**Background**

Each time a nurse enters an isolation room only to bring a meal or look at the patient, a set of protective clothing is used up. The hospital wants a remotely driven service robot for this work: a low vehicle that carries the meal tray, with one light arm and a tilting sensor head. Five would be built a year for use in wards. It is a middle-priced product: cost matters, but less than safe behaviour beside a bed.

**Goals**

- Carry a lidded tray of 530 × 356 × 101 mm, with 50 N on the deck in all.
- Carry 0.5 kg at the arm's tip, such as a bag by its handles, or a wireless camera of 42 × 28 × 17 mm that staff fit by hand. It need not grip.
- Bring the tip to 1,000 mm above the floor, and advance it at least 250 mm in a straight line without changing its direction.
- Drive at 0.4 m/s and cross 5 mm sills.
- Close up to the side of the bed, and draw away from it again, in an aisle 1 m wide and without turning round.
- Let the operator look up and down by 50°.
- Run 1.2 hours on a charge.

**Constraints**

- With the arm folded and the tray aboard: at most 1,000 mm long, 700 mm wide and 400 mm high.
- At most 25 kg with an empty tray, so that two people can lift it.
- Power comes from the 18 V, 5 Ah slide-on tool batteries (113 × 75 mm) that the hospital workshop already charges.
- An emergency stop must be within reach from behind. A stop or a loss of power must leave the arm where it is, and releasing the stop must start nothing.
- It must not tip in any pose with its rated loads.
- Floors are level and indoors. The robot is wiped with disinfectant after each visit.

---

**What the room asks for**

The laden robot weighs up to 25 kg: about 19.5 kg of machine, 5 kg on the deck and 0.5 kg at the tip. That is 61 N a wheel if shared evenly. To climb a 5 mm sill, a 100 mm wheel needs 61 N × 21.8 mm = 1.3 N m. The hard case is the arm stretched out level with its payload, because everything at the elbow then hangs on the shoulder.

**Leaving the bedside without turning**

A vehicle at the size limit, 1,000 × 700 mm, sweeps a circle of 1,220 mm when it turns. Mine, with its rounded front corners, sweeps about 980 mm. The first does not fit a 1 m aisle, and mine would have only 10 mm to spare on each side. Two driven wheels with castors could back out, but they could not close up sideways to the bed. Four steered wheels would do it, but need four more motors.

I use four mecanum wheels, 100 mm across and 48 mm wide, each with nine rollers at 45°. They move the robot sideways with only four drives. Each roller is a TPU tyre moulded on a brass tube, and it turns on a stainless sleeve. The wheelbase is 502 mm and the track 476 mm.

**An arm that folds beside the tray**

A telescopic column that stores within 400 mm and rises to 1,000 mm needs at least three stages, and a further slide on top to reach out. A folding arm outside the right rail leaves the deck free. Its shoulder is 182 mm above the floor and its elbow 562 mm further on.

To advance the tip without turning it, a hinged arm needs a third joint at the wrist. A 1.1 kg module at 0.75 m would load the shoulder with 8 N m, about as much as a slide drive at the elbow does, and three joints would have to move together for each straight advance. I make the forearm slide through the elbow instead, which takes one motor. The base supplies the arm's yaw.

The price is that the arm works in one vertical plane and cannot reach its own tray. It also has to park with the forearm run out towards the front. Drawn in, the forearm would stick out behind.

**One drive module, seven times**

Wheels, shoulder, elbow and sensor tilt could each have their own gearmotor, at the cost of more kinds of spares. One module makes 35 a year, alike but for gear ratio, brake and small fittings. A spur train would be cheaper, but half a degree of play at the shoulder moves the tip 8 mm. I therefore take a bought size 17 strain wave set, driven by a frameless 0.25 N m motor, with one 30 × 55 × 10 mm crossed roller bearing at the output.

| Axis | Needed | Available |
|---|---|---|
| Wheel, 30:1 | 1.3 N m at a sill | 0.25 × 30 × 0.7 = 5.2 N m; limited to 3 lasting, 7 peak |
| Shoulder, 120:1 | 21.0 N m | 0.25 × 120 × 0.7 = 21 N m lasting; limited to 28 peak |
| Elbow, 120:1 | under 4 N m | 8 N m lasting; 20 peak |
| Sensor tilt, 120:1 | under 0.2 N m | 8 N m lasting; 20 peak |
| Forearm slide | 7 N upright, plus friction | 0.75 N m / 22.5 mm = 33 N; limited to 30 lasting |

The shoulder's figure takes the arm as straight and level, which its limits do not quite allow. It is the sum of upper arm 1.4, elbow module 6.1, slide drive 7.5, forearm 1.5 and payload 4.5 N m. It has nothing in hand for long holds. Lifting uses the peak rating for short spells.

**Arm structure**

The upper arm is a 22 × 1.5 mm aluminium tube between two bent stainless tubes, which carry it out past the drums. At its cross-screw hole, the tube would see 18 N m / 335 mm³ = 54 MPa even if it carried the whole moment there, against a yield strength of 276 MPa. The hole's edge sees up to three times as much, so its fatigue life is still to be worked out.

The forearm is a 16 mm aluminium tube in two bronze bushes. With their middles 69 mm apart, the payload presses the front bush with 4.9 × 421 / 69 = 30 N. An acetal rack in the bushes' slots drives the rod and keeps it from turning. At full reach 11 mm of rack is still in the rear slot, so it never has to find its way back in. The stroke is 302 mm, with a rubber ring as buffer at each end.

The tip has two 6 mm stainless steel prongs for handles, with their ends bent up, and a printed hook with sprung arms for the camera.

**A raised deck over the electronics**

Four 20 mm square aluminium rails, a 1.5 mm floor and a folded 1.5 mm lid make the frame. The lid's top is 177 mm above the floor, which leaves 60 mm inside for computer, converter, contactors and power board. Four rubber pads hold the tray.

**When the power goes**

Spring-applied brakes sit on the motor shafts of shoulder, elbow and slide. The joint brakes hold 0.32 × 120 = 38 N m, and the slide's holds 1.32 / 0.0225 = 59 N. The stop button feeds a two-channel safety relay, which drops two contactors in series. The drives lose their 48 V, the brakes close and the computer stays on. A separate reset is needed, and it starts no motion.

Wheels and sensor tilt have no brakes, so the robot relies on a level floor. The shoulder has a solid stop at 150°. Elbow and tilt have only their drivers' limits.

**Making five a year**

No moulds pay at this volume, except a small one for 180 tyres. Round drive parts are turned, brackets milled, and floor, lid and wheel plates laser-cut. Covers, guards, saddle and battery dock are printed in PA12, which allows hollow shapes and cable ways. Where M5 screws hold guards and saddle, metal spacers carry the load past the printed wall.

Battery, stop station, safety relay, converter, computer, brakes, bearings, gear sets, scanner and cameras are bought.

**Cables and boards**

A converter raises the battery's 18 V to 48 V. Each wheel and the tilt have a fused cable with 48 V and CAN. Another is chained through shoulder, elbow and slide. It is tied along the upper tube, with open loops at the joints and a free turn at the shoulder that pays out as the arm parks. All eight driver boards are alike. They read absolute positions, so no axis has to run home.

**Assembly and service**

Floor and rails come first, then electronics and dock. The drive modules are built next, and wheel modules, wheels, guards and front unit follow. The lid closes the deck before shoulder, upper arm, elbow and battery go on. Two screws free a module's plug cap and its bus plugs, and the power board's blade fuses are changed from below.

**Check against the brief**

- Deck load 50 N: to be tested on the 1.5 mm lid.
- Tip load 0.5 kg: to be tested. By the estimated masses, the shoulder stands at its rated 21 N m with no reserve. Long holds must therefore be left to its brake, and the closed motor's heat tested. From straight prongs a bag could slide off if the forearm points down, so their rounded ends stand up by 13 mm. Unless the operator has confirmed that no bag hangs there, the computer must also stop the forearm (the model has no such limit yet) at 30° below level, where the lip is still 13 × cos 30° = 11 mm high. Whether a swinging bag stays on at that slope is to be tested. The camera's hold in its hook is to be tested.
- Tip height: met, 182 + 927 = 1,109 mm at the prongs' ends.
- Straight advance: met, 302 mm.
- Speed: met, 84 rpm × π × 0.1 m = 0.44 m/s.
- Sills: the torque is enough going forwards, even at 2.7 N m with all the weight on the front wheels. Grip on the edge is to be tested, and so is going sideways, on rollers 19 mm across and without suspension. A roller that rolls squarely at the edge meets it at acos(4.5 / 9.5) = 62°, probably too steep for the other wheels' grip, so until that test sills must be crossed forwards.
- Aisle: met in width, 620 of 1,000 mm, by sideways travel.
- View: met, ±60°.
- Running time: 90 Wh × 0.8 / 60 W = 1.2 h. The average draw is to be tested. Electronics and sensors take about 30 W and open brakes 18 W, which leaves 12 W for the drives, so the brakes must close whenever the arm rests.
- Size: met, about 870 × 620 × 360 mm parked.
- Mass: the budget is 19 kg with the tray. My tally is 5.4 frame, 5.8 wheels and their drives, 4.2 arm, 1.4 front unit, 2.7 electrics and 2.0 tray, or 21.5 kg. That is over my budget but within 25 kg; to be weighed.
- Battery: met, it takes the given pack.
- Stop and power loss: met for the arm by the brakes, missed for the wheels. The wheels have none, so the distance in which the robot rolls to a halt is to be tested. Before release the wheels must be made to brake when the 48 V goes, gently enough not to tip the robot; the test must include the arm at full forward reach. Still to be worked out are a circuit that brakes them without supply, such as a relay that shorts each motor through resistors, and how hard it may brake. The model doesn't have it yet. The button is behind the deck, 227 mm up, so staff must stoop.
- Tipping: I estimate that only about 15 N m is left at full forward reach, because the shoulder stands 35 mm ahead of the front axle. To be tested; arm and wheels must move gently there. With a peak of 37 N m the shoulder could add 37 − 21 = 16 N m, enough to tip the robot, so its driver limits it to 28 N m. That adds 28 − 21 = 7 N m at most, and leaves 8. A stop that catches the arm coming down can add 38 − 21 = 17 N m through the brake. Once the upper arm leans more than 20° forwards, the driver must therefore let it down by no more than 20° a second, or 0.35 rad/s. The arm's inertia is at most 21 / 9.81 × 0.927 = 2.0 kg m², so it then carries 0.5 × 2.0 × 0.35² = 0.12 J. If the brake takes 0.03 s to grip, the arm first falls about 1° further, or 0.017 rad, which adds 21 × 0.017 = 0.36 J. Even if all 0.48 J went into tipping, 0.48 / 15 = 0.032 rad would lift the rear wheels by 16 mm, which is not enough to turn the robot over. The elbow, at 180° a second and up to 4 / 9.81 × 0.37 = 0.15 kg m², would add 0.7 J, so it must be held to 20° a second there too. Neither limit is in the model yet. Such a stop is to be tested too, and the brake's delay measured.
- Wiping: to be tested. Vents in the slide's motor can and the tilt module's cover would let disinfectant in, so both are closed, and the can's joints and leads are sealed. The slide motor's heat must therefore be tested before release. The slide housing is open round the rack, close to its brake, so the robot must never be sprayed.
- Safety beside the bed: not shown. The shoulder alone can move the tip at 1.57 × 0.927 = 1.5 m/s, so the speed and force allowed near a patient must be worked out before release.
- Cost: not costed.

design.py (build123d, millimetres) builds the pieces and their assembly, and ends with product, the parts list, where each made piece names the folder of its shop programs. Its other words: bodies: what moves as one, the first standing still; joins: how the copies of a body hold; joints: a tree, each at 0 in the pose drawn; stops: copies that meet at the end of a range; couples: gears, screws, belts and cables; rolls: how it runs on the floor; cables: drawn only; order: each copy with the way it comes from, and how far; show: about six seconds of the product at work; along: threaded on before the wire is fixed; carries: the load of its use; yearly: how many are made in a year; spec: the ratings, loads, sizes and flows of such a product; drives: what moves each axis; tools: tool points with their payload; unit: two parts of one bought reducer or screw; tolerances: datums, sizes and fits that matter, by piece. Part 1 of 5:

FILE: design.py
"""Hospital isolation room service robot: a mecanum base with a meal tray, a three-axis arm and a tilting sensor head."""

from math import acos, copysign, cos, degrees, radians, sin, sqrt, tan

from build123d import *


SHOULDER_ANGLE = 66
ELBOW_ANGLE = 8
PARKED_ANGLE = 1  # the elbow lies in its saddle
FORWARD_ANGLE = 150  # the arm flange meets its stop

# Threads and screws, by nominal diameter. Steel cap screws are class 12.9; every screw in a metal thread gets medium thread lock.
PITCH = {2: 0.4, 2.5: 0.45, 3: 0.5, 4: 0.7, 5: 0.8, 6: 1}
CLEAR = {2: 2.4, 2.5: 2.9, 3: 3.4, 4: 4.5, 5: 5.5, 6: 6.6}
CAP_HEAD = {2: 3.8, 2.5: 4.5, 3: 5.5, 4: 7, 5: 8.5, 6: 10}
CAP_KEY = {2: 1.5, 2.5: 2, 3: 2.5, 4: 3, 5: 4, 6: 5}
SMALL_KEY = {2.5: 1.5, 3: 2, 4: 2.5}  # button and countersunk heads
SUNK_HEAD = 2.24  # times the diameter, ISO 10642
LEAD_IN = 0.5
FIT = 0.03  # clearance of a pilot, off the shaft
MOTOR_FIT = 0.015  # the middle of h7, on the three pilots that line up a module's motor bearings
PRESS, SLIP = 0.02, 0.02  # a reamed hole under and over its pin
DOWEL = (3, 22)
SPANNER_HOLE = (2.6, 2.5)  # round the gold rings
BOND = 0.03  # play round a ball bearing's outer ring, for the retaining compound
K5, G6 = 0.005, 0.02  # a journal over a ball bearing's bore, and under the crossed roller bearing's
PRINT_PLAY = 0.3  # round metal in a printed hole
CLINCH_HOLE = 4.2  # M3
SPACER, WASHER = (10, 5.3, 10), (15, 5.3, 1)  # they carry an M5 screw's load past a printed wall

# Frame and deck
DECK_L, DECK_W = 620, 410
RAIL, RAIL_Z = 20, 125
GROOVE = (6, 3)  # width and depth, along the rails' outer faces, between the fittings
RAIL_POCKET = (16, 6.5)  # behind each groove, to save weight
GROOVES = {"left": ((-285, -162), (-106, 62)), "right": ((-234, -162), (-106, 62), (118, 152)), "front": ((-126, 62),), "rear": ((-24, 170),)}
POCKETS = {**GROOVES, "left": (*GROOVES["left"], (118, 270)), "right": (*GROOVES["right"], (222, 270)), "front": ((-182, -145), *GROOVES["front"], (97, 129), (145, 182))}
EARTH_Y = 18  # a bright screw bonds the lid to the frame
SHEET = 1.5
FLOOR_TOP = RAIL_Z - RAIL / 2
RAIL_TOP = RAIL_Z + RAIL / 2
SIDE_Y, END_X = (DECK_W - RAIL) / 2, (DECK_L - RAIL) / 2
RIM_XS = range(-240, 241, 60)
RIM_YS = range(-150, 151, 50)
FLOOR_XS, FLOOR_YS = (-210, -90, 30, 150), (-170, 25, 170)
LID_RISE, LID_BEND = 40.5, 2
LID_X, LID_Y = 245, 171  # the flat top, from its middle
SIDE_SLOPE, END_SLOPE = 75, 42
SIDE_WIDTHS, END_WIDTHS = (243, 286.5, 308.5), (169, 181, 203.5)  # half widths at top, foot and rim
LID_TOP = RAIL_TOP + LID_RISE + SHEET
SWITCH_RUN, SWITCH_PLAY = 28, 0.2  # two sealed push buttons, that far down the front slope: in sight, and out of the arm's plane
MAIN_SWITCH = dict(y=-5, barrel=16, pitch=1, head=2, button=12, travel=2.5, thread=15, depth=26, tabs=7)
RESET_SWITCH = dict(y=53, barrel=12, pitch=0.75, head=1.5, button=9, travel=1.5, thread=12, depth=18, tabs=5)
SWITCHES = {"Main switch": MAIN_SWITCH, "Reset switch": RESET_SWITCH}
SWITCH_NUT_T, SWITCH_NUT_Z = 3, -2
GROMMET, ARM_CABLE_HOLE = (20, 15, 25), 15  # a plug passes them
TRAY_PAD, TRAY_PAD_SPAN = (100, 50, 1), (360, 250)  # they keep the tray from sliding

# Wheels
WHEEL_D, WHEEL_W = 100, 48
WHEEL_XS, WHEEL_Y = (237, -265), 238
ROLLERS, ROLLER_CIRCLE, ROLLER_ANGLE = 9, 40.5, 45
ROLLER_SEAT, ROLLER_PLAY = 23, 0.2  # from the roller's middle to a tab
CORE_D, CORE_BORE, AXLE_SLEEVE, THRUST_WASHER = 7, 5, (4.8, 3.2), (7, 3.2, 0.5)
SLEEVE_HALF = ROLLER_SEAT - THRUST_WASHER[2]
PLATE_T, PLATE_BEND, PLATE_DISC, TAB_W = 2, 2, 35, 9
HUB_D, HUB_L = 46, WHEEL_W - 2 * PLATE_T
HUB_RELIEF = (31, 36)  # in its bore, to save weight
HUB_SPIGOT, HUB_PIN, HUB_PIN_ANGLE = 30, (3, 8), 30  # they centre and clock each plate
BRACKET_L, BRACKET_W, BRACKET_SPAN = 44, 36, 32
BRACKET_YS, BRACKET_Y = (174, SIDE_Y), 185

# Joint module: z runs from the output to the motor, from the circular spline's seat
BARREL_D, BARREL_END_D = 80, 75
BARREL_FRONT, BARREL_REAR = -36.5, 14
PAD, PAD_Z, PAD_SQUARE = 38, -11.5, 16
CUP_ROOM, BARREL_RELIEF, BARREL_RELIEF_Z = 48, (53, 9.5), -21
ROLLER_BEARING = (30, 55, 10)
BEARING_FRONT, BEARING_REAR = -35.5, -25.5
LIP_D, LIP_T, LIP_ROOT = 36, 3.4, 0.3  # the hub's lip behind the bearing
RING_D, RING_T, RING_BORE, RING_PCD, RING_SCREW_SEAT = 72, 5, 49, 63, -38.5
RING_GAP = 0.15  # the screws close it, and so press the bearing's split ring shut, which may be 0.1 under its width
CLAMP_BAND = 0.02  # plus or minus, on the steps that set this gap
FLANGE_D, FLANGE_FACE, FLANGE_PCD = 45, -43.5, 38
PILOT_D, PILOT_H = 27, 1.5
OUTPUT_SEAL, INPUT_SEAL = (FLANGE_D, 52, 4), (10, 17, 3)  # lip seals at both ends of the gear's grease
NOSE_SEAL, NOSE_END = (6, 12, 2), -16.5  # a third, on the motor shaft's nose, keeps the grease out of the bore that leads to the brake
SPLINE_D, SPLINE_W, SPLINE_PCD, SPLINE_TEETH_D = 60, 6.5, 54, 43.2  # strain wave cup set, size 17
CUP_FACE, CUP_FLOOR, CUP_BOSS, CUP_BORE, CUP_PCD = -21.4, -17.8, 27.2, 11, 19
DOWEL_PCD, DOWEL_ANGLES, DOWEL_Z = 21.5, (30, 210), -40  # the screws' grip carries 46 N m, and the dowels what goes beyond it
DOWEL_POSITION, FLANGE_PIN_HOLE = 0.05, 3.16  # the pilot centres the flange, so hub and flange are reamed apart and any two fit
CUP_PIN_HOLE = 3.06  # the pilot centres the flexspline, so its pin holes are ordered with room for their scatter
WAVE_HUB, WAVE_END, WAVE_TOP, WAVE_BORE, WAVE_SET_Z = 18.8, -4.9, 6.2, 8, -2.6  # its hub points into the cup
CLIP_T, CLIP_GROOVE, CLIP_SLOT = 0.8, 7.6, 0.9  # DIN 471, 8 mm
ARM_RATIO, WHEEL_RATIO = 120, 30
CUP_SCREW_SEAT = -41.8  # six M3, drawn up to 1.8 N m: 18 kN in all
CLAMP_TOP = -12.8
BULKHEAD_TOP, INPUT_SEAL_Z = 8.5, 7.6
FRONT_BEARING, FRONT_BEARING_Z = (10, 19, 5), 10.8  # 6800; it alone locates the rotor
REAR_BEARING, REAR_BEARING_Z = (8, 16, 5), 24  # 688, in a bore without a shoulder
SHAFT_BORE, SHAFT_END, SHAFT_TOP = 4, -7.5, 36
SHAFT_FLAT, WAVE_FLAT_Z = 3.5, -0.3  # flats for the set screws and the brake's hub
JOINT_MOTOR = dict(outer=50, inner=35, bore=26, stack=8, turn=4, rim=1.6)
STACK_Z = 13
WINDING_TOP = STACK_Z + JOINT_MOTOR["stack"] + JOINT_MOTOR["turn"]
HOUSING_FRONT, HOUSING_TOP, HOUSING_PCD = 12, 27.5, 66
HOUSING_BORE, SHIELD_PILOT_H = JOINT_MOTOR["outer"] + 0.05, 0.8
SHIELD_TOP, SHIELD_PCD, SHIELD_PORT, PORT_D = 29, 55, 22.5, 12  # the leads' plugs pass the ports
JOINT_BRAKE = dict(d=39, height=14, eye=17, pcd=32, screw=2.5, disc=26.5, hub=(0.5, 7))
BRAKE_BORE = 8
BRAKE_DISC, BRAKE_SEAT, BRAKE_LEAD_H = (2, 5), 11.5, 7  # heights from its mounting face
STANDOFF_H = 17
BOARD_D, BOARD_T = 64, 1.6
BOARD_Z = SHIELD_TOP + STANDOFF_H
SOCKET_Y = 13  # the two bus sockets, each side of the axis
SENSOR_ANGLE, PHASE_ANGLE, BRAKE_ANGLE, SOCKET_MOUTH = 300, 180, 60, 27  # three sockets under the board open outward
MAGNET_D, MAGNET_T, MAGNET_Z = 6, 2.5, BOARD_Z - 4.5  # 0.8 under the angle sensor
ENCODER_ROD_D, ENCODER_ROD_Z = 3, -32.5
DOME_D, DOME_RIM, DOME_TOP, DOME_ROUND, DOME_WALL = 75.5, 19.3, BOARD_Z + 10.5, 18, 1.6  # all domes have one length, with room for a brake
PLINTH_W, PLINTH_TOP, PLUG_WINDOW = 22, DOME_TOP + 1, (12, 13)  # the bus plugs stand 8 out of it, where fingers reach their latches
PLUG_CAP_W, PLUG_CAP_TOP, PLUG_CAP_EAR, PLUG_GROMMET = 21, BOARD_Z + 28, 2, (16, 12, 20)  # the cap slides down the cable over the seated plug
GASKET_W, GASKET_T, GASKET_SQUEEZE = 2.2, 1.5, 0.5
POST_D, POST_X, POST_TOP = 8.4, 15, DOME_TOP + 5.5  # the cap's ears stop on two posts
DOME_SEAT = BOARD_Z + BOARD_T + 3
ANCHOR_ANGLE, ANCHOR_Z, ANCHOR_H = 145, 25.5, 3  # a bridge for a cable tie, outside the closed wall
STUB_D, STUB_H, STUB_FLOOR = 32, 24, 6
STUB_PLATE, PAD_COVER_H = (38, 3), 10
REACH_OUT = PAD_Z - FLANGE_FACE  # from the pads' middle to the output face

# Shoulder and upper arm
SHOULDER_X, SHOULDER_Z, ARM_Y = 272, 182, -247
UPPER_L = 562
ANGLE_A, ANGLE_B, ANGLE_T, ANGLE_Z0, ANGLE_Z1 = 80, 60, 8, 113, 197
ANGLE_X, ANGLE_ROOT = SHOULDER_X - PAD, 4
ANGLE_SCREW_XS, ARM_CABLE_X = (164, 213), 192  # two M6, drawn up to 11 N m
BOX_X, BOX_L, BOX_W, BOX_Z, BOX_H, BOX_WALL = 179, 46, 38, 144, 60, 2.5
BOX_SCREWS, BOX_HOLE = ((162, 166), (196, 166), (162, 140)), (185, 131)
BOX_TOP, BOX_ROOF, BOX_PAD_SPAN = BOX_Z + BOX_H / 2, 14, (22, 22)
ARM_FLANGE_D, ARM_FLANGE_T, ARM_FLANGE_SEAT = 48, 5, 3.5
SKIRT_D, SKIRT_T, SKIRT_ROOT = 68, 2, 56
STOP_SLEEVE, STOP_SLEEVE_ANGLE = (6, 3.2, 8), 247.5  # on one of the shoulder's ring screws
SKIRT_GAP = (PARKED_ANGLE - 5 - STOP_SLEEVE_ANGLE, FORWARD_ANGLE - STOP_SLEEVE_ANGLE)  # where the sleeve runs
ARM_SCREW_ANGLES = (60, 120, 180, 240, 300)
NECK_D, NECK_WALL, NECK_BEND, NECK_LEAD, NECK_RUN = 25.4, 1.6, 30, 2, 58
TUBE_D, TUBE_WALL, TUBE_GRIP = 22, 1.5, 40
TUBE_START = NECK_BEND + NECK_RUN - TUBE_GRIP
TUBE_L = UPPER_L - 2 * TUBE_START
TUBE_OUT = ARM_FLANGE_SEAT + NECK_LEAD + NECK_BEND
COLLAR_D, COLLAR_W, COLLAR_AT = 32, 12, NECK_BEND + NECK_RUN - 7
TIE_RUNS = (135, 275, 425)
BUS_D, USB_D = 5, 3.2
TIE_W, TIE_T, TIE_EYE = 3.6, 1, BUS_D / 2 + 0.2

# Elbow: x along the forearm and z along the slide's motor, from the elbow axis
SLIDE_X = -26
NECK_T, NECK_W, NECK_LOW, NECK_TOP, NECK_HALF = 8, 30, -30, 70, 22
NECK_SCREW_SPAN = (32, 18)
POD_T, POD_LIFT, POD_SCREW_Z = 4.2, 5, 22
POD_FLOOR = BOARD_Z - POD_LIFT - POD_T
POD_RIM, POD_NOTCH, POD_LEAD_Z = POD_FLOOR + POD_T + 0.3, 6, BOARD_Z - 2.5
PHASE_D, BRAKE_LEAD_D = 3.4, 2.6
POD_LEADS = {SENSOR_ANGLE: USB_D, PHASE_ANGLE: PHASE_D, BRAKE_ANGLE: BRAKE_LEAD_D}
PHASE_PLUG, PHASE_BOOT, PHASE_PLUG_AT = (16, 9, 12), 26, (20, -44, 52)  # in the slide motor's lead
SLIDE_RING_D, SLIDE_RING_T = 74, 6
SLIDE_ROOM, SLIDE_SPIGOT = 60, 2  # one bore through the housing centres both bearing plates
SLIDE_RECESSES, RECESS_ARC, RECESS_END = ((73, 30), (75, 20)), (160, 380), 32  # inside it, to save weight
SEAM, SEAM_ARC, SEAM_END = (0.8, 0.4), (170, 370), 40  # round its middle
SLIDE_Z0, SLIDE_Z1 = NECK_TOP + SLIDE_RING_T, 114
SLIDE_PCD, SLIDE_SCREW_ANGLES = 66, (20, 160, 245, 295)
PLATE_WELL, PLATE_WELL_Z = (28, 60), SLIDE_Z1 + 1.5  # round the upper bearing's boss, to save weight
CAN_D, CAN_Z0, CAN_TOP, CAN_SPIGOT, CAN_GRIP, CAN_ROOF = 84, SLIDE_Z1 + SLIDE_RING_T, 152, 77, 7, 4
CAN_SCREW_ANGLE, CAN_SCREW_Z, CAN_SCREW_SINK = 35, CAN_Z0 + 4, 1.8
CAN_EYE, CAN_PLAY = 24, 0.1  # the encoder covers the eye
CAN_LEAD_PCD, CAN_LEAD_ANGLE, CAN_LEAD_HOLE = 58, -45, 5
SLIDE_MOTOR = dict(outer=70, inner=51, bore=40, stack=10, turn=5, rim=2)
SLIDE_STACK_Z = 132.5
LOW_BEARING, LOW_BEARING_Z = (6, 13, 5), NECK_TOP + 1  # 686, bonded against a shoulder
LOW_JOURNAL, LOW_FLOAT = LOW_BEARING[0] - 0.01, 0.5  # the shaft slips into it, and is located by the upper bearing alone
SLIDE_BRAKE = dict(d=56, height=14.5, eye=22, pcd=50, screw=3, disc=43, hub=(2.5, 9))  # 59 N at the rack
SLIDE_BRAKE_Z, BRAKE_WELL = NECK_TOP + 4.5, (SLIDE_BRAKE["eye"] - 0.1, SLIDE_BRAKE["d"] + 1)
BRAKE_LEAD_ANGLE, BRAKE_LEAD_Z, BRAKE_LEAD_HOLE = 200, SLIDE_BRAKE_Z + 10.5, 8  # the brake's plug passes it
HIGH_BEARING, HIGH_BEARING_Z = (15, 24, 5), SLIDE_Z1  # 6802
SLIDE_SHAFT_D, SLIDE_SHAFT_TOP, SLIDE_MAGNET_Z, PINION_STOP = 12, 150.5, 148.5, 108
PINION_HUB, PINION_FLAT, PINION_SET, PINION_SET_Z = 24, 5.5, (4, 6), 104  # a set screw on a flat
ENCODER_SIZE, ENCODER_Y, ENCODER_SPAN = (32, 42, 6), 6, (24, 34)
MODULE, TEETH, FACE_W, BACKLASH = 1.5, 30, 10, 0.15
ROD_Y, ROD_Z, ROD_D, ROD_WALL, ROD_FLAT = 38, 95, 16, 3, 7
SLEEVE_D, SLEEVE_L, SLEEVE_BLEND = 26, 84, 2.5  # the length is over the bushes' flanges
SLEEVE_HOLE, SLEEVE_HOLE_X, SLEEVE_HOLE_ANGLE = 2.5, -33, 40
BUSH_FLANGE = (24, 1.5)
BUSH_D, BUSH_L, BUSH_BORE, BUSH_SLOT, BUSH_RELIEF = 20, 15, ROD_D + 0.1, FACE_W + 0.2, (6, 8.5)
ROD_L = 392
BUFFER_BORE, BUFFER = 15, 3  # an O-ring at each end of the stroke
ROD_X = SLIDE_X - SLEEVE_L / 2 - BUFFER
STROKE = ROD_L - SLEEVE_L - 2 * BUFFER
RACK_H, RACK_TEETH = 10, 81
RACK_PITCH = MODULE * radians(180)
RACK_L = 382  # its rear end stays in the rear bush's slot at full reach
RACK_X = ROD_X + ROD_L - BUFFER - RACK_L
RACK_FIRST = SLIDE_X - RACK_X - 8 * RACK_PITCH  # the first gap; a pinion tooth stands in the ninth
RACK_SCREW_XS, RACK_SCREW_SEAT = [RACK_FIRST + (k + 0.5) * RACK_PITCH for k in range(7, RACK_TEETH, 11)], 2  # each behind a tooth
TIP_D, TIP_T, PRONG_D, PRONG_L, PRONG_Y, PRONG_Z = 46, 8, 6, 40, 14, 11
PRONG_LIP, PRONG_BEND = 16, 9  # the turned-up end's height from the prong's axis, and its bend radius
HOOK_T, HOOK_H, HOOK_DROP, HOOK_SCREWS = 4, 13, 36, ((9, 5), (9, -5))
CAMERA_SEAT, CLIP_X, CLIP_W, CLIP_WALL, CLIP_BARB = 7.5, 11, 10, 1.8, 1.2  # two sprung arms hold the camera with about 7 N
PLUG_L, PLUG_PIN = 20, 11

# Front unit
TILT_X, TILT_Y, TILT_Z = 368, 80, 180
TILT_BRACKET_W, TILT_BRACKET_T, TILT_SCREW_SPAN = 30, 8, 18
SCANNER_X, SCANNER_Y, SHELF_Z, SHELF_T = -10, -98, -6, 5  # from the middle of the tilt module
SCANNER_D, SCANNER_BASE_H, SCANNER_HEAD_H, SCANNER_SPAN = 70, 22, 19, 40
DEPTH_CAMERA = (25, 90, 25)
DEPTH_CAMERA_X, DEPTH_CAMERA_Z, DEPTH_CAMERA_SPAN = 31, -14, 45
CRADLE_T = 6
ADAPTER, ADAPTER_AT, ADAPTER_PAD = (52, 16, 12), (311, 164, 52), (10, 3)  # the scanner's USB adapter, stuck on the rim

# Guards, handles, saddle and side camera
GUARD_D, GUARD_STEM_Y, GUARD_SCREW_Y, GUARD_FOOT_T = 20, 166, 137, SPACER[2]
GUARD_PATH = ((122, 58), (116, 262), (28, 283), 76)  # from the front rail: inner end, corner, outer end, bend radius
HANDLE_X, HANDLE_SPAN, HANDLE_GRIP, HANDLE_OUT, HANDLE_D, HANDLE_FOOT = -22, 256, 116, 46, 20, 7
SADDLE_W, SADDLE_Z0, SADDLE_SCALLOP, SADDLE_SCREW_XS, SADDLE_WALL = 62, 108, 42, (-END_X, -265), SPACER[2]
SADDLE_ROOM, SADDLE_SKIN = (76, 35, 12), 5  # hollow between its faces
MOUNT_XS, MOUNT_SPAN, MOUNT_T, MOUNT_OUT, MOUNT_GAP, MOUNT_CHEEK = (238, 160), 56, 4, 15, 8, 5
SIDE_CAMERA, SIDE_CAMERA_AT = (70, 30, 14), (78, 24)  # from the mount's pivot
SIDE_CAMERA_AIM = [-17, 7]  # between the guard's foot and its end

# Stop button and battery
DOCK_Y, DOCK_L, DOCK_W, DOCK_Z0, DOCK_TONGUE = -104, 88, 80, 117, 7
STOP_X, STOP_BOX, STOP_BASE_H, STOP_H, STOP_WALL, STOP_FIX = -360, 68, 27, 53, 2.5, (54, 40)
STOP_HEAD_D, STOP_TALL, STOP_TRAVEL = 40, 92, 5
DOCK_COLLAR = (76, 14)  # round the stop box
DOCK_SCREW_YS, DOCK_STAY_Z, DOCK_CABLE_Y = (-135, -75), 130, -112
DOCK_RISER, RISER_SCREW_SPAN = 9.5, 28  # two bright screws tie the shelf to the tongue
BRACE, BRACE_HOLE, BRACE_Z = (35, 10, 1.5), 28, 129  # a corner brace on each flank
LEAD_HOLE, LEAD_BORE, LEAD_TONGUE, LEAD_TOP = 15, 12, 12, 4.1  # the dock lines the rear rail's hole with a spigot, and the leads are tied to its tongue
DOCK_ROOM, DOCK_ROOM_AT = (46, 39), (-353, -114.5)  # for the socket's leads
PACK_FUSE, PACK_FUSE_OUT, PACK_FUSE_PITCH = (24, 13, 36), 8, 10
SOCKET_SCREW_X, SOCKET_SCREW_SPAN, SOCKET_H = -358, (56, 92), 17
BATTERY_X, BATTERY, BATTERY_SLIDE = -372, (113, 75, 48), (80, 50, 11)

# Under the lid: middle, size and screw pattern
COMPUTER = ((110, 50), (117, 112, 37), (95, 90))
CONVERTER = ((-45, 75), (130, 75, 32), (110, 55))
RADIO = ((60, -90), (100, 65, 24), (80, 45))
SAFETY_RELAY = ((-228, 10), (70, 100, 22.5), (50, 80))
CONTACTOR, CONTACTOR_X, CONTACTOR_YS, CONTACTOR_SPAN, CONTACTOR_STUD = (36, 46, 32), -161, (35, 110), (22, 32), 6
POWER_BOARD = ((-120, -70), (140, 90, BOARD_T), (130, 80))
POWER_BOARD_LIFT, TERMINAL_H = 8, 5
POWER_PORTS = {"battery": (-62, -20), "drives": (-36, 37), "converter": (45, 38), "thermistor": (-52, -37), "switch": (-27, -21), "safety": (-36, -37), "computer": (-12, -37)}  # from the board's middle
BUS_PORTS = [(x, -20) for x in (16, 42, 3, -10, 55, 29)]  # four wheels, arm, sensor tilt
FUSE_WINDOW, FUSE_COVER_H, FUSE_COVER_T, FUSE_SCREW_SPAN = (122, 28), 21, 2.5, 136  # the fuses hang under the board, and are changed from below
MAIN_FUSE_AT, MAIN_FUSE_PEG = (-48, 0), 2.4
WHEEL_HOLE_Y = 74
RADIO_HOLE = (-20, RADIO[0][1])
SIDE_CAMERA_HOLE, SCANNER_HOLE, TILT_HOLE, DEPTH_CAMERA_HOLE = ((275, y) for y in (136, 108, 80, -46))
BUS_HOLES = [*((x, s * WHEEL_HOLE_Y) for x in WHEEL_XS for s in (1, -1)), TILT_HOLE]
USB_HOLES = [RADIO_HOLE, SIDE_CAMERA_HOLE, SCANNER_HOLE, DEPTH_CAMERA_HOLE]

# The load
TRAY_L, TRAY_W, TRAY_CORNER, TRAY_Y, TRAY_SEAM, TRAY_H = 530, 356, 38, 6, 52, 101
TRAY_STEPS = ((0, 11), (10, 8), (12, 1), (22, 0), (26, 6), (TRAY_SEAM, 4))  # height, inset
TRAY_LID_STEPS = ((TRAY_SEAM, 6), (55, 3), (70, 5), (73, 0), (82, 0), (85, 5), (98, 7), (TRAY_H, 10))
POWER_BANK, POWER_BANK_AT = (146, 70, 15), (108, -49, -33)
TIP_CAMERA, TIP_CAMERA_AT = (42, 28, 17), (-50, 10, -100)

UP = (Align.CENTER, Align.CENTER, Align.MIN)
DOWN = (Align.CENTER, Align.CENTER, Align.MAX)


# Features
def drilled(d, depth):
    """A flat-bottomed hole under each current location."""
    Cylinder(d / 2, depth, align=DOWN, mode=Mode.SUBTRACT)


def pointed(d, depth):
    """A blind hole that ends in the drill's point."""
    drilled(d, depth)
    with Locations((0, 0, -depth)):
        Cone(0, d / 2, 0.3 * d, align=DOWN, mode=Mode.SUBTRACT)


def tapped(d, depth):
    """A blind thread, with its core hole two pitches deeper."""
    drilled(d, depth)
    drilled(d - PITCH[d], depth + 2 * PITCH[d])


def threaded(d, depth):
    """A thread right through a wall of that thickness."""
    drilled(d, depth)


def countersunk(d, depth):
    drilled(CLEAR[d], depth)
    rim = SUNK_HEAD * d / 2
    Cone(1, rim, rim - 1, align=DOWN, mode=Mode.SUBTRACT)


def facing(point, normal):
    """The place of a hole or a screw head on a face with that outward normal."""
    return Plane(point, z_dir=normal).location


def polar(d, angles, z=0, flip=False):
    return [Rot(0, 0, a) * Pos(d / 2, 0, z) * Rot(180 * flip, 0, 0) for a in angles]


def grid(a, b):
    return [(i * a / 2, j * b / 2) for i in (1, -1) for j in (1, -1)]


def around(d, angles, z):
    """Places on a round face, looking outward."""
    return [place * Rot(0, 90, 0) for place in polar(d, angles, z)]


def flat(angle, low, high, at=SHAFT_FLAT):
    """A flat on a shaft, between those heights and that far from its axis."""
    return Rot(0, 0, angle) * Solid.make_box(2, WAVE_BORE, high - low, Plane((at, -WAVE_BORE / 2, low)))


def section(*corners):
    """Half of a turned section, from (diameter, z) corners; a third number chamfers that corner."""
    points = []
    for before, (d, z, *edge), after in zip(corners[-1:] + corners, corners, corners[1:] + corners):
        here = Vector(d / 2, z)
        points += [here + (Vector(n[0] / 2, n[1]) - here).normalized() * edge[0] for n in (before, after)] if edge else [here]
    return Plane.XZ * Face(Wire.make_polygon(points))


def swept(path, d, wall=0):
    """A round bar or tube along a wire."""
    with BuildPart() as bar:
        with BuildSketch(Plane(path @ 0, z_dir=path % 0)):
            Circle(d / 2)
            if wall:
                Circle(d / 2 - wall, mode=Mode.SUBTRACT)
        sweep(path=path)
    return bar.part


def bend(radius, thickness, angle, length):
    """A bend of sheet that starts at the origin along x and turns down round its underside, about y."""
    strip = Face.make_rect(length, thickness, Plane.YZ).moved(Pos(0, 0, thickness / 2))
    return Solid.revolve(strip, angle, Axis((0, 0, -radius), (0, 1, 0)))


def turned(radius, angle):
    """Where the sheet goes on after that bend."""
    return Pos(0, 0, -radius) * Rot(0, angle, 0) * Pos(0, 0, radius)


SIX, FOUR, THREE = range(0, 360, 60), range(45, 360, 90), (0, 120, 240)
SPLINE_ANGLES, RING_ANGLES = range(0, 360, 30), [22.5 + 45 * k for k in range(8)]
PAD_HOLES = grid(PAD_SQUARE, PAD_SQUARE)


# Standard parts
def make_cap_screw(d, length):
    with BuildPart() as screw:
        revolve(section((0, -length), (d, -length, 0.12 * d), (d, 0), (CAP_HEAD[d], 0), (CAP_HEAD[d], d, 0.1 * d), (0, d)), Axis.Z)
        with BuildSketch(Plane.XY.offset(d)):
            RegularPolygon(CAP_KEY[d] / 2, 6, major_radius=False)
        extrude(amount=-0.55 * d, mode=Mode.SUBTRACT)
    return screw.part


def make_button_screw(d, length):
    with BuildPart() as screw:
        revolve(section((0, -length), (d, -length, 0.12 * d), (d, 0), (1.9 * d, 0), (1.9 * d, 0.1 * d), (1.5 * d, 0.37 * d), (0.9 * d, 0.55 * d), (0, 0.55 * d)), Axis.Z)
        with BuildSketch(Plane.XY.offset(0.55 * d)):
            RegularPolygon(SMALL_KEY[d] / 2, 6, major_radius=False)
        extrude(amount=-0.35 * d, mode=Mode.SUBTRACT)
    return screw.part


def make_sunk_screw(d, length):
    with BuildPart() as screw:
        revolve(section((0, -length), (d, -length, 0.12 * d), (d, (1 - SUNK_HEAD) * d / 2), (SUNK_HEAD * d, 0), (0, 0)), Axis.Z)
        with BuildSketch():
            RegularPolygon(SMALL_KEY[d] / 2, 6, major_radius=False)
        extrude(amount=-0.4 * d, mode=Mode.SUBTRACT)
    return screw.part


def make_set_screw(d, length):
    with BuildPart() as screw:
        revolve(section((0, -length), (d, -length, 0.12 * d), (d, 0), (0, 0)), Axis.Z)
        with BuildSketch():
            RegularPolygon(d / 4, 6, major_radius=False)
        extrude(amount=-d / 2, mode=Mode.SUBTRACT)
    return screw.part


def make_lock_nut(d):
    with BuildPart() as nut:
        with BuildSketch():
            RegularPolygon(CAP_HEAD[d] / 2, 6, major_radius=False)
        extrude(amount=0.8 * d)
        Cylinder(0.47 * CAP_HEAD[d], d + 1, align=UP)
        Hole(d / 2)
    return nut.part


def make_standoff(height, stud):
    """Hexagon standoff M3, 5.5 across flats; with no stud it is tapped through."""
    with BuildPart() as standoff:
        with BuildSketch():
            RegularPolygon(2.75, 6, major_radius=False)
        extrude(amount=height)
        with Locations((0, 0, height)):
            drilled(3, stud or height)
        if stud:
            Cylinder(1.5, stud, align=DOWN)
    return standoff.part


def make_ring(outer, inner, height):
    """Magnets, washers and spacers."""
    with BuildPart() as ring:
        Cylinder(outer / 2, height, align=UP)
        if inner:
            Hole(inner / 2)
    return ring.part


def make_pin(d, length):
    with BuildPart() as pin:
        revolve(section((0, 0), (d, 0, d / 10), (d, length, d / 10), (0, length)), Axis.Z)
    return pin.part


def make_circlip():
    inner, lug, gap = CLIP_GROOVE / 2, 3.2, 1.8
    with BuildPart() as clip:
        with BuildSketch():
            with Locations((0, 0.3)):
                Circle(inner + 1.2)
            Rectangle(6.6, inner + lug, align=(Align.CENTER, Align.MAX))
            Circle(inner + lug, mode=Mode.INTERSECT)
            Circle(inner, mode=Mode.SUBTRACT)
            Rectangle(gap, inner + lug, align=(Align.CENTER, Align.MAX), mode=Mode.SUBTRACT)
            with Locations((2.1, -5.4), (-2.1, -5.4)):
                Circle(0.6, mode=Mode.SUBTRACT)
        extrude(amount=-CLIP_T)
    return clip.part


def make_insert(d, length):
    with BuildPart() as insert:
        Cylinder((d + 1) / 2, length, align=DOWN)
        Hole(d / 2)
    return insert.part


def make_ball_bearing(bore, outer, width):
    """The inner and the outer ring."""
    land = bore + 0.32 * (outer - bore)  # balls, cage and shields are left out
    with BuildPart() as inner_ring:
        revolve(section((bore, 0, 0.2), (land, 0), (land, width), (bore, width, 0.2)), Axis.Z)
    with BuildPart() as outer_ring:
        revolve(section((land + 0.2, 0), (outer, 0, 0.2), (outer, width, 0.2), (land + 0.2, width)), Axis.Z)
    return inner_ring.part, outer_ring.part


def make_roller_bearing_outer_ring():
    _, outer, width = ROLLER_BEARING
    with BuildPart() as ring:
        revolve(section((42.6, 0), (outer, 0, LEAD_IN), (outer, width, LEAD_IN), (42.6, width), (42.6, 7.7), (48, 5), (42.6, 2.3)), Axis.Z)
    return ring.part


def make_roller_bearing_inner_ring():
    bore, _, width = ROLLER_BEARING
    with BuildPart() as ring:  # the crossed rollers are drawn as one ridge
        revolve(section((bore, 0, LEAD_IN), (41.6, 0), (41.6, 2.3), (42.1, 2.3), (47.5, 5), (42.1, 7.7), (41.6, 7.7), (41.6, width), (bore, width, LEAD_IN)), Axis.Z)
    return ring.part


def make_o_ring(bore, cord):
    with BuildPart() as ring:
        Torus((bore + cord) / 2, cord / 2)
    return ring.part


def make_lip_seal(bore, outer, width):
    """Its lip and its open side face up."""
    with BuildPart() as seal:
        revolve(section((bore + 1, 0), (outer, 0), (outer, width, 0.3), (outer - 2.4, width), (outer - 2.4, 1.2), (bore + 2.4, 1.2), (bore + 1.6, width - 0.3), (bore, width - 0.3), (bore, width - 0.9)), Axis.Z)
    return seal.part


def make_brake_body(d, height, eye, pcd, screw, **_):
    """Friction flange, armature and coil; springs close it, and it is drawn open."""
    low, high = BRAKE_DISC
    with BuildPart() as brake:
        Cylinder(d / 2, height, align=UP)
        with Locations((0, 0, high)):
            drilled(d, high - low)
        with PolarLocations(pcd / 2, 3):
            Cylinder(screw / 2 + 1, high, align=UP)
        Hole(eye / 2)
        with Locations(*polar(pcd, THREE, height)):
            drilled(CLEAR[screw], height)
            drilled(CAP_HEAD[screw] + 0.7, height - BRAKE_SEAT)
    return brake.part


def make_brake_disc(disc, hub, **_):
    (foot, top), low, high = hub, BRAKE_DISC[0] + 0.05, BRAKE_DISC[1] - 0.05
    with BuildPart() as rotor:
        for d, start, end in ((disc, low, high), (13, foot, top)):
            with Locations((0, 0, start)):
                Cylinder(d / 2, end - start, align=UP)
        with BuildSketch():
            Circle(BRAKE_BORE / 2)
            split(bisect_by=Plane.YZ.offset(SHAFT_FLAT + FIT), keep=Keep.BOTTOM)
        extrude(amount=top, mode=Mode.SUBTRACT)
    return rotor.part


def make_switch(barrel, head, button, travel, thread, depth, tabs, **_):
    """A sealed push button's body; its head seats on z = 0."""
    well, floor = button + 0.2, head - 2.5 - travel
    with BuildPart() as switch:
        revolve(section((0, -depth), (barrel - 2, -depth), (barrel - 2, -thread), (barrel, -thread), (barrel, 0), (barrel + 2, 0), (barrel + 2, head, 0.8), (well, head), (well, floor), (0, floor)), Axis.Z)
        with Locations((0, 0, -depth)):
            with GridLocations(0, barrel / 4, 1, 2):
                Box(2.8, 0.5, tabs, align=DOWN)
    return switch.part


def make_switch_button(head, button, **_):
    with BuildPart() as cap:
        revolve(section((0, head - 2.5), (button, head - 2.5), (button, head + 0.3, 0.25), (0, head + 0.3)), Axis.Z)
    return cap.part


def make_switch_nut(barrel, **_):
    with BuildPart() as nut:
        with BuildSketch(Plane.XY.offset(SWITCH_NUT_Z)):
            RegularPolygon(barrel / 2 + 1, 6, major_radius=False)
            Circle(barrel / 2 + 0.04, mode=Mode.SUBTRACT)
        extrude(amount=-SWITCH_NUT_T)
    return nut.part


def make_clinch_nut():
    with BuildPart() as nut:
        revolve(section((3, -0.9), (CLINCH_HOLE, -0.9), (CLINCH_HOLE, 0), (6.3, 0), (6.3, 1.5), (3, 1.5)), Axis.Z)
    return nut.part


def make_grommet(hole, bore, flange, pierced=0):
    """It is pushed in over its cone. Its skin stretches over the plug, and closes on the cable."""
    lip, skin, barb = 2, 0.8, hole + 1.2
    with BuildPart() as grommet:
        revolve(section((pierced, lip), (flange, lip, 0.7), (flange, 0), (hole, 0), (hole, -SHEET), (barb, -SHEET), (hole - 1, -SHEET - 2.5), (bore, -SHEET - 2.5), (bore, lip - skin), (pierced, lip - skin)), Axis.Z)
    return grommet.part


def make_circular_spline():
    with BuildPart() as ring:  # the strain wave set is drawn round and without teeth
        revolve(section((SPLINE_TEETH_D + 0.1, 0), (SPLINE_D, 0, 0.6), (SPLINE_D, SPLINE_W, 0.6), (SPLINE_TEETH_D + 0.1, SPLINE_W)), Axis.Z)
        with PolarLocations(SPLINE_PCD / 2, 12):
            Hole(1.75)
    return ring.part


def make_flexspline():
    teeth, wall = SPLINE_TEETH_D - 0.3, SPLINE_TEETH_D - 1.9
    with BuildPart() as cup:
        revolve(section((CUP_BORE, CUP_FACE, 0.3), (CUP_BOSS, CUP_FACE), (CUP_BOSS, CUP_FACE + 0.3), (teeth - 0.5, CUP_FACE + 0.3, 1.8), (teeth - 0.5, -0.5), (teeth, 0), (teeth, SPLINE_W),
                        (wall, SPLINE_W), (wall, CUP_FACE + 0.8, 1.5), (CUP_BOSS, CUP_FACE + 0.8), (CUP_BOSS, CUP_FLOOR), (CUP_BORE, CUP_FLOOR, 0.3)), Axis.Z)
        with PolarLocations(CUP_PCD / 2, 6):
            Hole(1.75)
        with Locations(*polar(DOWEL_PCD, DOWEL_ANGLES)):
            Hole(CUP_PIN_HOLE / 2)
    return cup.part


WAVE_SET_ANGLES = (0, -90)
WAVE_SET_PLACES = around(2 * (SHAFT_FLAT + 5), WAVE_SET_ANGLES, WAVE_SET_Z)


def make_wave_generator():
    race = SPLINE_TEETH_D - 2.2
    with BuildPart() as plug:  # the Oldham coupling between hub and cam is drawn solid
        revolve(section((WAVE_BORE, WAVE_END, 0.3), (WAVE_HUB, WAVE_END), (WAVE_HUB, 0), (33, 0), (33, 2.2), (37.8, 2.2), (37.8, 0), (race, 0), (race, WAVE_TOP), (WAVE_BORE, WAVE_TOP, 0.3)), Axis.Z)
        with Locations(*around(WAVE_HUB, WAVE_SET_ANGLES, WAVE_SET_Z)):
            drilled(3, 7)
    return plug.part


def make_stator_stack(outer, inner, stack, **_):
    with BuildPart() as core:
        with BuildSketch():
            Circle(outer / 2)
            Circle(inner / 2, mode=Mode.SUBTRACT)
            with PolarLocations(inner / 2, 18):
                Rectangle(2.4, 1.2, mode=Mode.SUBTRACT)
        extrude(amount=stack)
        chamfer(core.edges().filter_by(GeomType.CIRCLE).group_by(SortBy.RADIUS)[-1], 0.2)
    return core.part


def make_stator_windings(outer, inner, stack, turn, rim, **_):
    wide, narrow = outer - 2 * rim, inner + 2.6
    with BuildPart() as windings:
        for z, end in ((0, -turn), (stack, stack + turn)):
            revolve(section((narrow, z), (wide, z), (wide, end, 1.2), (narrow, end, 1.2)), Axis.Z)
    return windings.part


def make_rotor(inner, bore, stack, **_):
    with BuildPart() as rotor:
        with BuildSketch(Plane.XY.offset(-2)):
            Circle(inner / 2 - 0.6)
            Circle(bore / 2, mode=Mode.SUBTRACT)
            with PolarLocations(inner / 2 - 0.6, 20):
                Rectangle(4, 0.5, mode=Mode.SUBTRACT)
        extrude(amount=stack + 4)
        chamfer(rotor.edges().filter_by(GeomType.CIRCLE).group_by(SortBy.RADIUS)[0], 0.2)
    return rotor.part


def make_hall_board():
    with BuildPart() as board:
        revolve(section((JOINT_MOTOR["inner"] + 3, 0), (46, 0), (46, 1.2), (JOINT_MOTOR["inner"] + 3, 1.2)), Axis.Z, 120)
    return board.part


# Joint module
def make_barrel():
    seat = ROLLER_BEARING[1]
    with BuildPart() as barrel:
        with BuildSketch(Plane.XZ):
            with BuildLine():
                skin = ThreePointArc((BARREL_END_D / 2, BARREL_FRONT), (BARREL_D / 2, (BARREL_FRONT + BARREL_REAR) / 2), (BARREL_END_D / 2, BARREL_REAR))
                Polyline(skin @ 1, (0, BARREL_REAR), (0, BARREL_FRONT), skin @ 0)
            make_face()
        revolve(axis=Axis.Z)
        revolve(section((0, BARREL_FRONT), (seat + 2 * LEAD_IN, BARREL_FRONT), (seat, BARREL_FRONT + LEAD_IN), (seat, BEARING_REAR), (CUP_ROOM, BEARING_REAR), (CUP_ROOM, 0),
                        (SPLINE_D, 0), (SPLINE_D, BARREL_REAR - LEAD_IN), (SPLINE_D + 2 * LEAD_IN, BARREL_REAR), (0, BARREL_REAR)), Axis.Z, mode=Mode.SUBTRACT)
        with Locations((0, 0, BARREL_RELIEF_Z)):
            Cylinder(BARREL_RELIEF[0] / 2, BARREL_RELIEF[1], align=UP, mode=Mode.SUBTRACT)
        for side in (1, -1):
            split(bisect_by=Plane((side * PAD, 0, 0), z_dir=(-side, 0, 0)))
            with Locations(*(facing((side * PAD, y, PAD_Z + z), (side, 0, 0)) for y, z in PAD_HOLES)):
                tapped(4, 9)
        with Locations(*polar(RING_PCD, RING_ANGLES, BARREL_FRONT, flip=True)):
            tapped(3, 7)
        with Locations(*polar(SPLINE_PCD, SPLINE_ANGLES)):
            tapped(3, 8.5)
        with Locations(*polar(HOUSING_PCD, FOUR, BARREL_REAR)):
            tapped(3, 8)
    return barrel.part


RING_HOLES = around(RING_D, range(0, 360, 45), BARREL_FRONT - RING_T / 2)


def make_front_ring():
    face, back, spigot = BARREL_FRONT - RING_T, BARREL_FRONT - RING_GAP, ROLLER_BEARING[1] - FIT
    _, seat, width = OUTPUT_SEAL
    with BuildPart() as ring:
        revolve(section((seat, face, LEAD_IN), (RING_D, face, 0.8), (RING_D, back), (spigot, back), (spigot, BEARING_FRONT, 0.3), (RING_BORE, BEARING_FRONT, LEAD_IN), (RING_BORE, face + width), (seat, face + width)), Axis.Z)
        with Locations(*polar(RING_PCD, RING_ANGLES, face, flip=True)):
            drilled(CLEAR[3], RING_T)
            drilled(STOP_SLEEVE[0] + 0.1, RING_SCREW_SEAT - face)
        with Locations(*RING_HOLES):
            pointed(*SPANNER_HOLE)
    return ring.part


def make_output_flange():
    nose, back = FLANGE_FACE - PILOT_H, BEARING_FRONT - 0.5
    with BuildPart() as flange:
        revolve(section((CUP_BORE, nose), (PILOT_D - FIT, nose, 0.3), (PILOT_D - FIT, FLANGE_FACE), (FLANGE_D, FLANGE_FACE, LEAD_IN),
                        (FLANGE_D, back), (FLANGE_PCD, back), (FLANGE_PCD, BEARING_FRONT), (CUP_BORE, BEARING_FRONT, LEAD_IN)), Axis.Z)
        with Locations(*polar(CUP_PCD, SIX, nose, flip=True)):
            drilled(CLEAR[3], BEARING_FRONT - nose)
            drilled(6, CUP_SCREW_SEAT - nose)
        with Locations(*polar(FLANGE_PCD, SIX, FLANGE_FACE, flip=True)):
            threaded(4, BEARING_FRONT - FLANGE_FACE)
        with Locations(*polar(DOWEL_PCD, DOWEL_ANGLES)):
            Hole(FLANGE_PIN_HOLE / 2)
    return flange.part


def make_output_hub():
    """It stops just short of the flange, so that the screws clamp the bearing's inner ring."""
    pilot, journal, face, rod = CUP_BORE - FIT, ROLLER_BEARING[0] - G6, BEARING_FRONT + RING_GAP, ENCODER_ROD_D + SLIP
    with BuildPart() as hub:
        revolve(section((2.5, BEARING_FRONT - 2), (pilot, BEARING_FRONT - 2, 0.3), (pilot, face), (journal, face, LEAD_IN), (journal, BEARING_REAR), (LIP_D, BEARING_REAR), (LIP_D, BEARING_REAR + LIP_T),
                        (CUP_BOSS, BEARING_REAR + LIP_T), (CUP_BOSS, CUP_FACE), (pilot, CUP_FACE), (pilot, CUP_FACE + 2, 0.3), (rod, CUP_FACE + 2, 0.3), (rod, ENCODER_ROD_Z), (2.5, ENCODER_ROD_Z)), Axis.Z)
        fillet(hub.edges().filter_by(GeomType.CIRCLE).sort_by_distance((journal / 2, 0, BEARING_REAR))[0], LIP_ROOT)
        with PolarLocations(CUP_PCD / 2, 6):
            Hole(CLEAR[3] / 2)
        with Locations(*polar(DOWEL_PCD, DOWEL_ANGLES)):
            Hole((DOWEL[0] - PRESS) / 2)
    return hub.part


def make_clamp_ring():
    nose, seat, width = NOSE_SEAL
    with BuildPart() as ring:
        revolve(section((nose + 1, CUP_FLOOR - 1.2), (CUP_BORE - FIT, CUP_FLOOR - 1.2, 0.3), (CUP_BORE - FIT, CUP_FLOOR), (CUP_BOSS, CUP_FLOOR, LEAD_IN), (CUP_BOSS, CLAMP_TOP, 0.3),
                        (seat, CLAMP_TOP, 0.3), (seat, CLAMP_TOP - width), (nose + 1, CLAMP_TOP - width)), Axis.Z)
        with Locations(*polar(CUP_PCD, SIX, CLAMP_TOP)):
            threaded(3, CLAMP_TOP - CUP_FLOOR)
    return ring.part


def make_bulkhead():
    """It shuts the gear off from the motor, and is centred by the same bore as the circular spline."""
    seat, seal, top, under = FRONT_BEARING[1] + BOND, INPUT_SEAL[1], FRONT_BEARING_Z + FRONT_BEARING[2], SPLINE_W + 0.3
    with BuildPart() as wall:
        revolve(section((14, under), (CUP_ROOM, under), (CUP_ROOM, SPLINE_W), (SPLINE_D - MOTOR_FIT, SPLINE_W, 0.3), (SPLINE_D - MOTOR_FIT, BULKHEAD_TOP), (24, BULKHEAD_TOP), (24, top),
                        (seat, top, 0.3), (seat, FRONT_BEARING_Z), (seal, FRONT_BEARING_Z, 0.3), (seal, INPUT_SEAL_Z), (14, INPUT_SEAL_Z)), Axis.Z)
        with Locations(*polar(SPLINE_PCD, SPLINE_ANGLES)):
            Hole(CLEAR[3] / 2)
    return wall.part


BRAKE_FLAT_Z = SHIELD_TOP + JOINT_BRAKE["hub"][0]


def make_motor_shaft():
    hub, front, rear, brake = WAVE_BORE - FIT, FRONT_BEARING[0] + K5, REAR_BEARING[0] + K5, BRAKE_BORE - FIT
    seat, shoulder, high = JOINT_MOTOR["bore"] - FIT, FRONT_BEARING_Z + FRONT_BEARING[2], STACK_Z + JOINT_MOTOR["stack"] + 2
    with BuildPart() as shaft:
        revolve(section((SHAFT_BORE, NOSE_END), (NOSE_SEAL[0] - 0.8, NOSE_END), (NOSE_SEAL[0], NOSE_END + 1.5), (NOSE_SEAL[0], SHAFT_END),
                        (hub, SHAFT_END, 0.3), (hub, WAVE_END - CLIP_SLOT), (CLIP_GROOVE, WAVE_END - CLIP_SLOT), (CLIP_GROOVE, WAVE_END), (hub, WAVE_END), (hub, WAVE_TOP),
                        (front, WAVE_TOP, 0.3), (front, shoulder), (12, shoulder), (12, shoulder + 0.5), (seat, shoulder + 0.5, LEAD_IN), (seat, high), (28, high), (28, high + 0.6), (10, high + 0.6),
                        (10, REAR_BEARING_Z), (rear, REAR_BEARING_Z), (rear, SHIELD_TOP), (brake, SHIELD_TOP + 0.3), (brake, SHAFT_TOP, 0.3), (SHAFT_BORE, SHAFT_TOP)), Axis.Z)
        add([*(flat(angle, SHAFT_END, WAVE_FLAT_Z) for angle in WAVE_SET_ANGLES), flat(0, BRAKE_FLAT_Z, SHAFT_TOP)], mode=Mode.SUBTRACT)
    return shaft.part


HOUSING_HOLES = around(BARREL_END_D, RING_ANGLES, BARREL_REAR + RING_T / 2)


def make_stator_housing():
    bore, rim = HOUSING_BORE, BARREL_REAR + RING_T
    with BuildPart() as housing:
        revolve(section((48, HOUSING_FRONT), (SPLINE_D - MOTOR_FIT, HOUSING_FRONT, LEAD_IN), (SPLINE_D - MOTOR_FIT, BARREL_REAR), (BARREL_END_D, BARREL_REAR), (BARREL_END_D, rim, LEAD_IN), (SPLINE_D, rim),
                        (SPLINE_D, HOUSING_TOP), (bore, HOUSING_TOP, 0.3), (bore, STACK_Z), (48, STACK_Z)), Axis.Z)
        with Locations(*polar(HOUSING_PCD, FOUR, rim)):
            drilled(CLEAR[3], RING_T)
        with Locations(*polar(SHIELD_PCD, THREE, HOUSING_TOP)):
            tapped(3, 5)
        with Locations(*HOUSING_HOLES):
            pointed(*SPANNER_HOLE)
    return housing.part

def make_end_shield():
    seat, boss, pilot, under = REAR_BEARING[1] + BOND, 36.5, HOUSING_BORE - MOTOR_FIT, HOUSING_TOP - SHIELD_PILOT_H
    with BuildPart() as shield:
        revolve(section((seat, REAR_BEARING_Z, 0.3), (boss, REAR_BEARING_Z), (boss, under), (pilot, under, 0.3), (pilot, HOUSING_TOP), (SPLINE_D + 1, HOUSING_TOP), (SPLINE_D + 1, SHIELD_TOP), (seat, SHIELD_TOP)), Axis.Z)
        with PolarLocations(SHIELD_PCD / 2, 3):
            Hole(CLEAR[3] / 2)
        with Locations(*polar(2 * SHIELD_PORT, (PHASE_ANGLE, SENSOR_ANGLE, BRAKE_ANGLE))):
            Hole(PORT_D / 2)
        with Locations(*polar(JOINT_BRAKE["pcd"], THREE, SHIELD_TOP)):
            threaded(2.5, SHIELD_TOP - REAR_BEARING_Z)
    return shield.part


def make_encoder_rod():
    """It bottoms in the output hub, and the magnet on its end."""
    with BuildPart() as rod:
        Cylinder(ENCODER_ROD_D / 2, MAGNET_Z - ENCODER_ROD_Z, align=UP)
    return rod.part


def make_magnet_cup():
    rod, seat = ENCODER_ROD_D + 0.05, MAGNET_D + 0.05
    with BuildPart() as cup:
        revolve(section((rod, -4.5), (8, -4.5, LEAD_IN), (8, 2), (seat, 2, 0.2), (seat, 0), (rod, 0)), Axis.Z)
    return cup.part


def make_driver_board():
    with BuildPart() as board:
        Cylinder(BOARD_D / 2, BOARD_T, align=UP)
        with PolarLocations(SHIELD_PCD / 2, 3):
            Hole(1.6)
    return board.part


DOME_ANCHOR = around(DOME_D + 2 * ANCHOR_H, [ANCHOR_ANGLE], ANCHOR_Z)[0]
POD_ANCHOR = Pos(0, DOME_D / 2 - DOME_ROUND, DOME_TOP - DOME_ROUND) * Rot(-45, 0, 0) * Pos(0, 0, DOME_ROUND + ANCHOR_H)
POSTS = [Pos(s * POST_X, 0, POST_TOP) for s in (1, -1)]


def board_cover(rim, anchor):
    """The shell over a driver board, down to that rim, with a plinth round the bus plugs; a cable can be tied to it at the anchor."""
    with BuildPart() as skin:
        Cylinder(DOME_D / 2, DOME_TOP, align=UP)
        fillet(skin.edges().sort_by(Axis.Z)[-1], DOME_ROUND)
        with BuildSketch(Plane.XY.offset(PLINTH_TOP)):
            SlotCenterToCenter(2 * SOCKET_Y, PLINTH_W, rotation=90)
        extrude(amount=-3)
        with Locations(*POSTS):
            Cylinder(POST_D / 2, POST_TOP - DOME_TOP + 1, align=DOWN)
            drilled(4, 5)
        with Locations(anchor):
            with GridLocations(TIE_W + 3, 0, 2, 1):
                Box(2, BUS_D, ANCHOR_H + 1, align=DOWN)
            Box(TIE_W + 3, BUS_D, DOME_WALL, align=DOWN)
    with BuildPart() as room:
        Cylinder(DOME_D / 2 - DOME_WALL, DOME_TOP - DOME_WALL, align=UP)
        fillet(room.edges().sort_by(Axis.Z)[-1], DOME_ROUND - DOME_WALL)
        with Locations(*polar(SHIELD_PCD, THREE, BOARD_Z + BOARD_T)):
            Cylinder(4.5, 10, align=UP, mode=Mode.SUBTRACT)
    with BuildPart() as cover:
        add(skin)
        add(room, mode=Mode.SUBTRACT)
        split(bisect_by=Plane.XY.offset(rim))
        with Locations(*polar(SHIELD_PCD, THREE, DOME_TOP)):
            drilled(CLEAR[3], DOME_TOP - BOARD_Z)
            drilled(6.2, DOME_TOP - DOME_SEAT)
        with BuildSketch(Plane.XY.offset(PLINTH_TOP)):
            with GridLocations(0, 2 * SOCKET_Y, 1, 2):
                RectangleRounded(*PLUG_WINDOW, 1.5)
        extrude(amount=-4, mode=Mode.SUBTRACT)
    return cover.part


def make_dome():
    """It is closed; its rim and its screws' heads are bedded in sealant."""
    return board_cover(DOME_RIM, DOME_ANCHOR)


def make_plug_cap():
    """It shuts a cover's two windows; with its two screws out, the bus plugs lie free."""
    foot = PLINTH_TOP + GASKET_T - GASKET_SQUEEZE
    with BuildPart() as cap:
        with BuildSketch(Plane.XY.offset(foot)):
            SlotCenterToCenter(2 * SOCKET_Y, PLUG_CAP_W, rotation=90)
        extrude(amount=PLUG_CAP_TOP - foot)
        with BuildSketch(Plane.XY.offset(POST_TOP)):
            SlotCenterToCenter(2 * POST_X, POST_D)
            with GridLocations(2 * POST_X, 0, 2, 1):
                Circle(CLEAR[3] / 2, mode=Mode.SUBTRACT)
        extrude(amount=PLUG_CAP_EAR)
        with BuildSketch(Plane.XY.offset(foot)):
            SlotCenterToCenter(2 * SOCKET_Y, PLUG_CAP_W - 2 * DOME_WALL, rotation=90)
        extrude(amount=PLUG_CAP_TOP - SHEET - foot, mode=Mode.SUBTRACT)
        with Locations((0, SOCKET_Y, PLUG_CAP_TOP), (0, -SOCKET_Y, PLUG_CAP_TOP)):
            drilled(PLUG_GROMMET[0], SHEET)
    return cap.part


def make_cap_gasket():
    """Closed-cell foam with an adhesive back."""
    with BuildPart() as gasket:
        with BuildSketch():
            SlotCenterToCenter(2 * SOCKET_Y, PLUG_CAP_W, rotation=90)
            SlotCenterToCenter(2 * SOCKET_Y, PLUG_CAP_W - 2 * GASKET_W, rotation=90, mode=Mode.SUBTRACT)
        extrude(amount=GASKET_T)
    return gasket.part


def pad_blank(height, plate=None):
    """Blank connector on a module's free pad, which may end in a square plate."""
    with BuildPart() as stub:
        revolve(section((0, 0), (STUB_D, 0), (STUB_D, 7), (STUB_D - 2, 8), (STUB_D - 2, height, 1.5), (0, height)), Axis.Z)
        if plate:
            with BuildSketch(Plane.XY.offset(height)):
                RectangleRounded(plate[0], plate[0], 3)
            extrude(amount=-plate[1])
        with Locations(*((x, y, height) for x, y in PAD_HOLES[::3])):
            drilled(CLEAR[4], height)
            drilled(8, height - STUB_FLOOR)
            with Locations((0, 0, STUB_FLOOR - height)):
                Box(8, 8, height - STUB_FLOOR - (plate[1] if plate else 0), align=UP, mode=Mode.SUBTRACT)
    return stub.part


def make_port_stub():
    return pad_blank(STUB_H)


def make_elbow_stub():
    return pad_blank(STUB_H, STUB_PLATE)


def make_pad_cover():
    return pad_blank(PAD_COVER_H)


# Frame and deck
def grooves(rail, face):
    """The grooves in that outer face of a rail, and the pockets in its inner one."""
    with BuildPart() as cut:
        for plane, (width, depth), runs in ((face, GROOVE, GROOVES), (face.offset(RAIL_POCKET[1] - RAIL), RAIL_POCKET, POCKETS)):
            with BuildSketch(plane):
                for start, end in runs[rail]:
                    with Locations(((start + end) / 2, 0)):
                        SlotOverall(end - start, width)
            extrude(amount=-depth)
    return cut.part


def make_side_rail(side):
    """Side is 1 on the left and -1 on the right; x is the robot's."""
    outer = lambda x: facing((x, side * RAIL / 2, 0), (0, side, 0))
    with BuildPart() as bar:
        with Locations((-RAIL / 2, 0, 0)):
            Box(DECK_L - RAIL, RAIL, RAIL)
        add(grooves("left" if side > 0 else "right", Plane((0, side * RAIL / 2, 0), (1, 0, 0), (0, side, 0))), mode=Mode.SUBTRACT)
        with Locations(*((x, 0, RAIL / 2) for x in RIM_XS)):
            tapped(4, 8)
        with Locations(*(facing((x, 0, -RAIL / 2), (0, 0, -1)) for x in FLOOR_XS)):
            tapped(4, 8)
        with Locations(*((x + s * BRACKET_SPAN / 2, 0, RAIL / 2) for x in WHEEL_XS for s in (1, -1))):
            countersunk(4, RAIL)
        with Locations(facing((END_X - RAIL / 2, 0, 0), (1, 0, 0))):
            tapped(5, 14)
        with Locations(outer(-END_X)):
            drilled(CLEAR[5], RAIL)
        with Locations(*(outer(HANDLE_X + s * HANDLE_SPAN / 2) for s in (1, -1))):
            tapped(5, 12)
        if side > 0:
            with Locations(*(outer(x + s * MOUNT_SPAN / 2) for x in MOUNT_XS for s in (1, -1))):
                tapped(4, 8)
        else:
            with Locations(*map(outer, ANGLE_SCREW_XS)):
                tapped(6, 14)
            with Locations(outer(SADDLE_SCREW_XS[1])):
                tapped(5, 14)
            with Locations(outer(ARM_CABLE_X)):
                drilled(ARM_CABLE_HOLE, RAIL)
    return bar.part


def make_left_rail():
    return make_side_rail(1)


def make_right_rail():
    return make_side_rail(-1)


def make_front_rail():
    outer = lambda y: facing((RAIL / 2, y, 0), (1, 0, 0))
    with BuildPart() as bar:
        Box(RAIL, DECK_W, RAIL)
        add(grooves("front", Plane.YZ.offset(RAIL / 2)), mode=Mode.SUBTRACT)
        with Locations(*((0, y, RAIL / 2) for y in RIM_YS)):
            tapped(4, 8)
        with Locations(*(facing((0, y, -RAIL / 2), (0, 0, -1)) for y in FLOOR_YS)):
            tapped(4, 8)
        with Locations(outer(SIDE_Y), outer(-SIDE_Y)):
            drilled(CLEAR[5], RAIL)
        with Locations(*map(outer, (GUARD_SCREW_Y, -GUARD_SCREW_Y, TILT_Y + TILT_SCREW_SPAN / 2, TILT_Y - TILT_SCREW_SPAN / 2))):
            tapped(5, 14)
    return bar.part
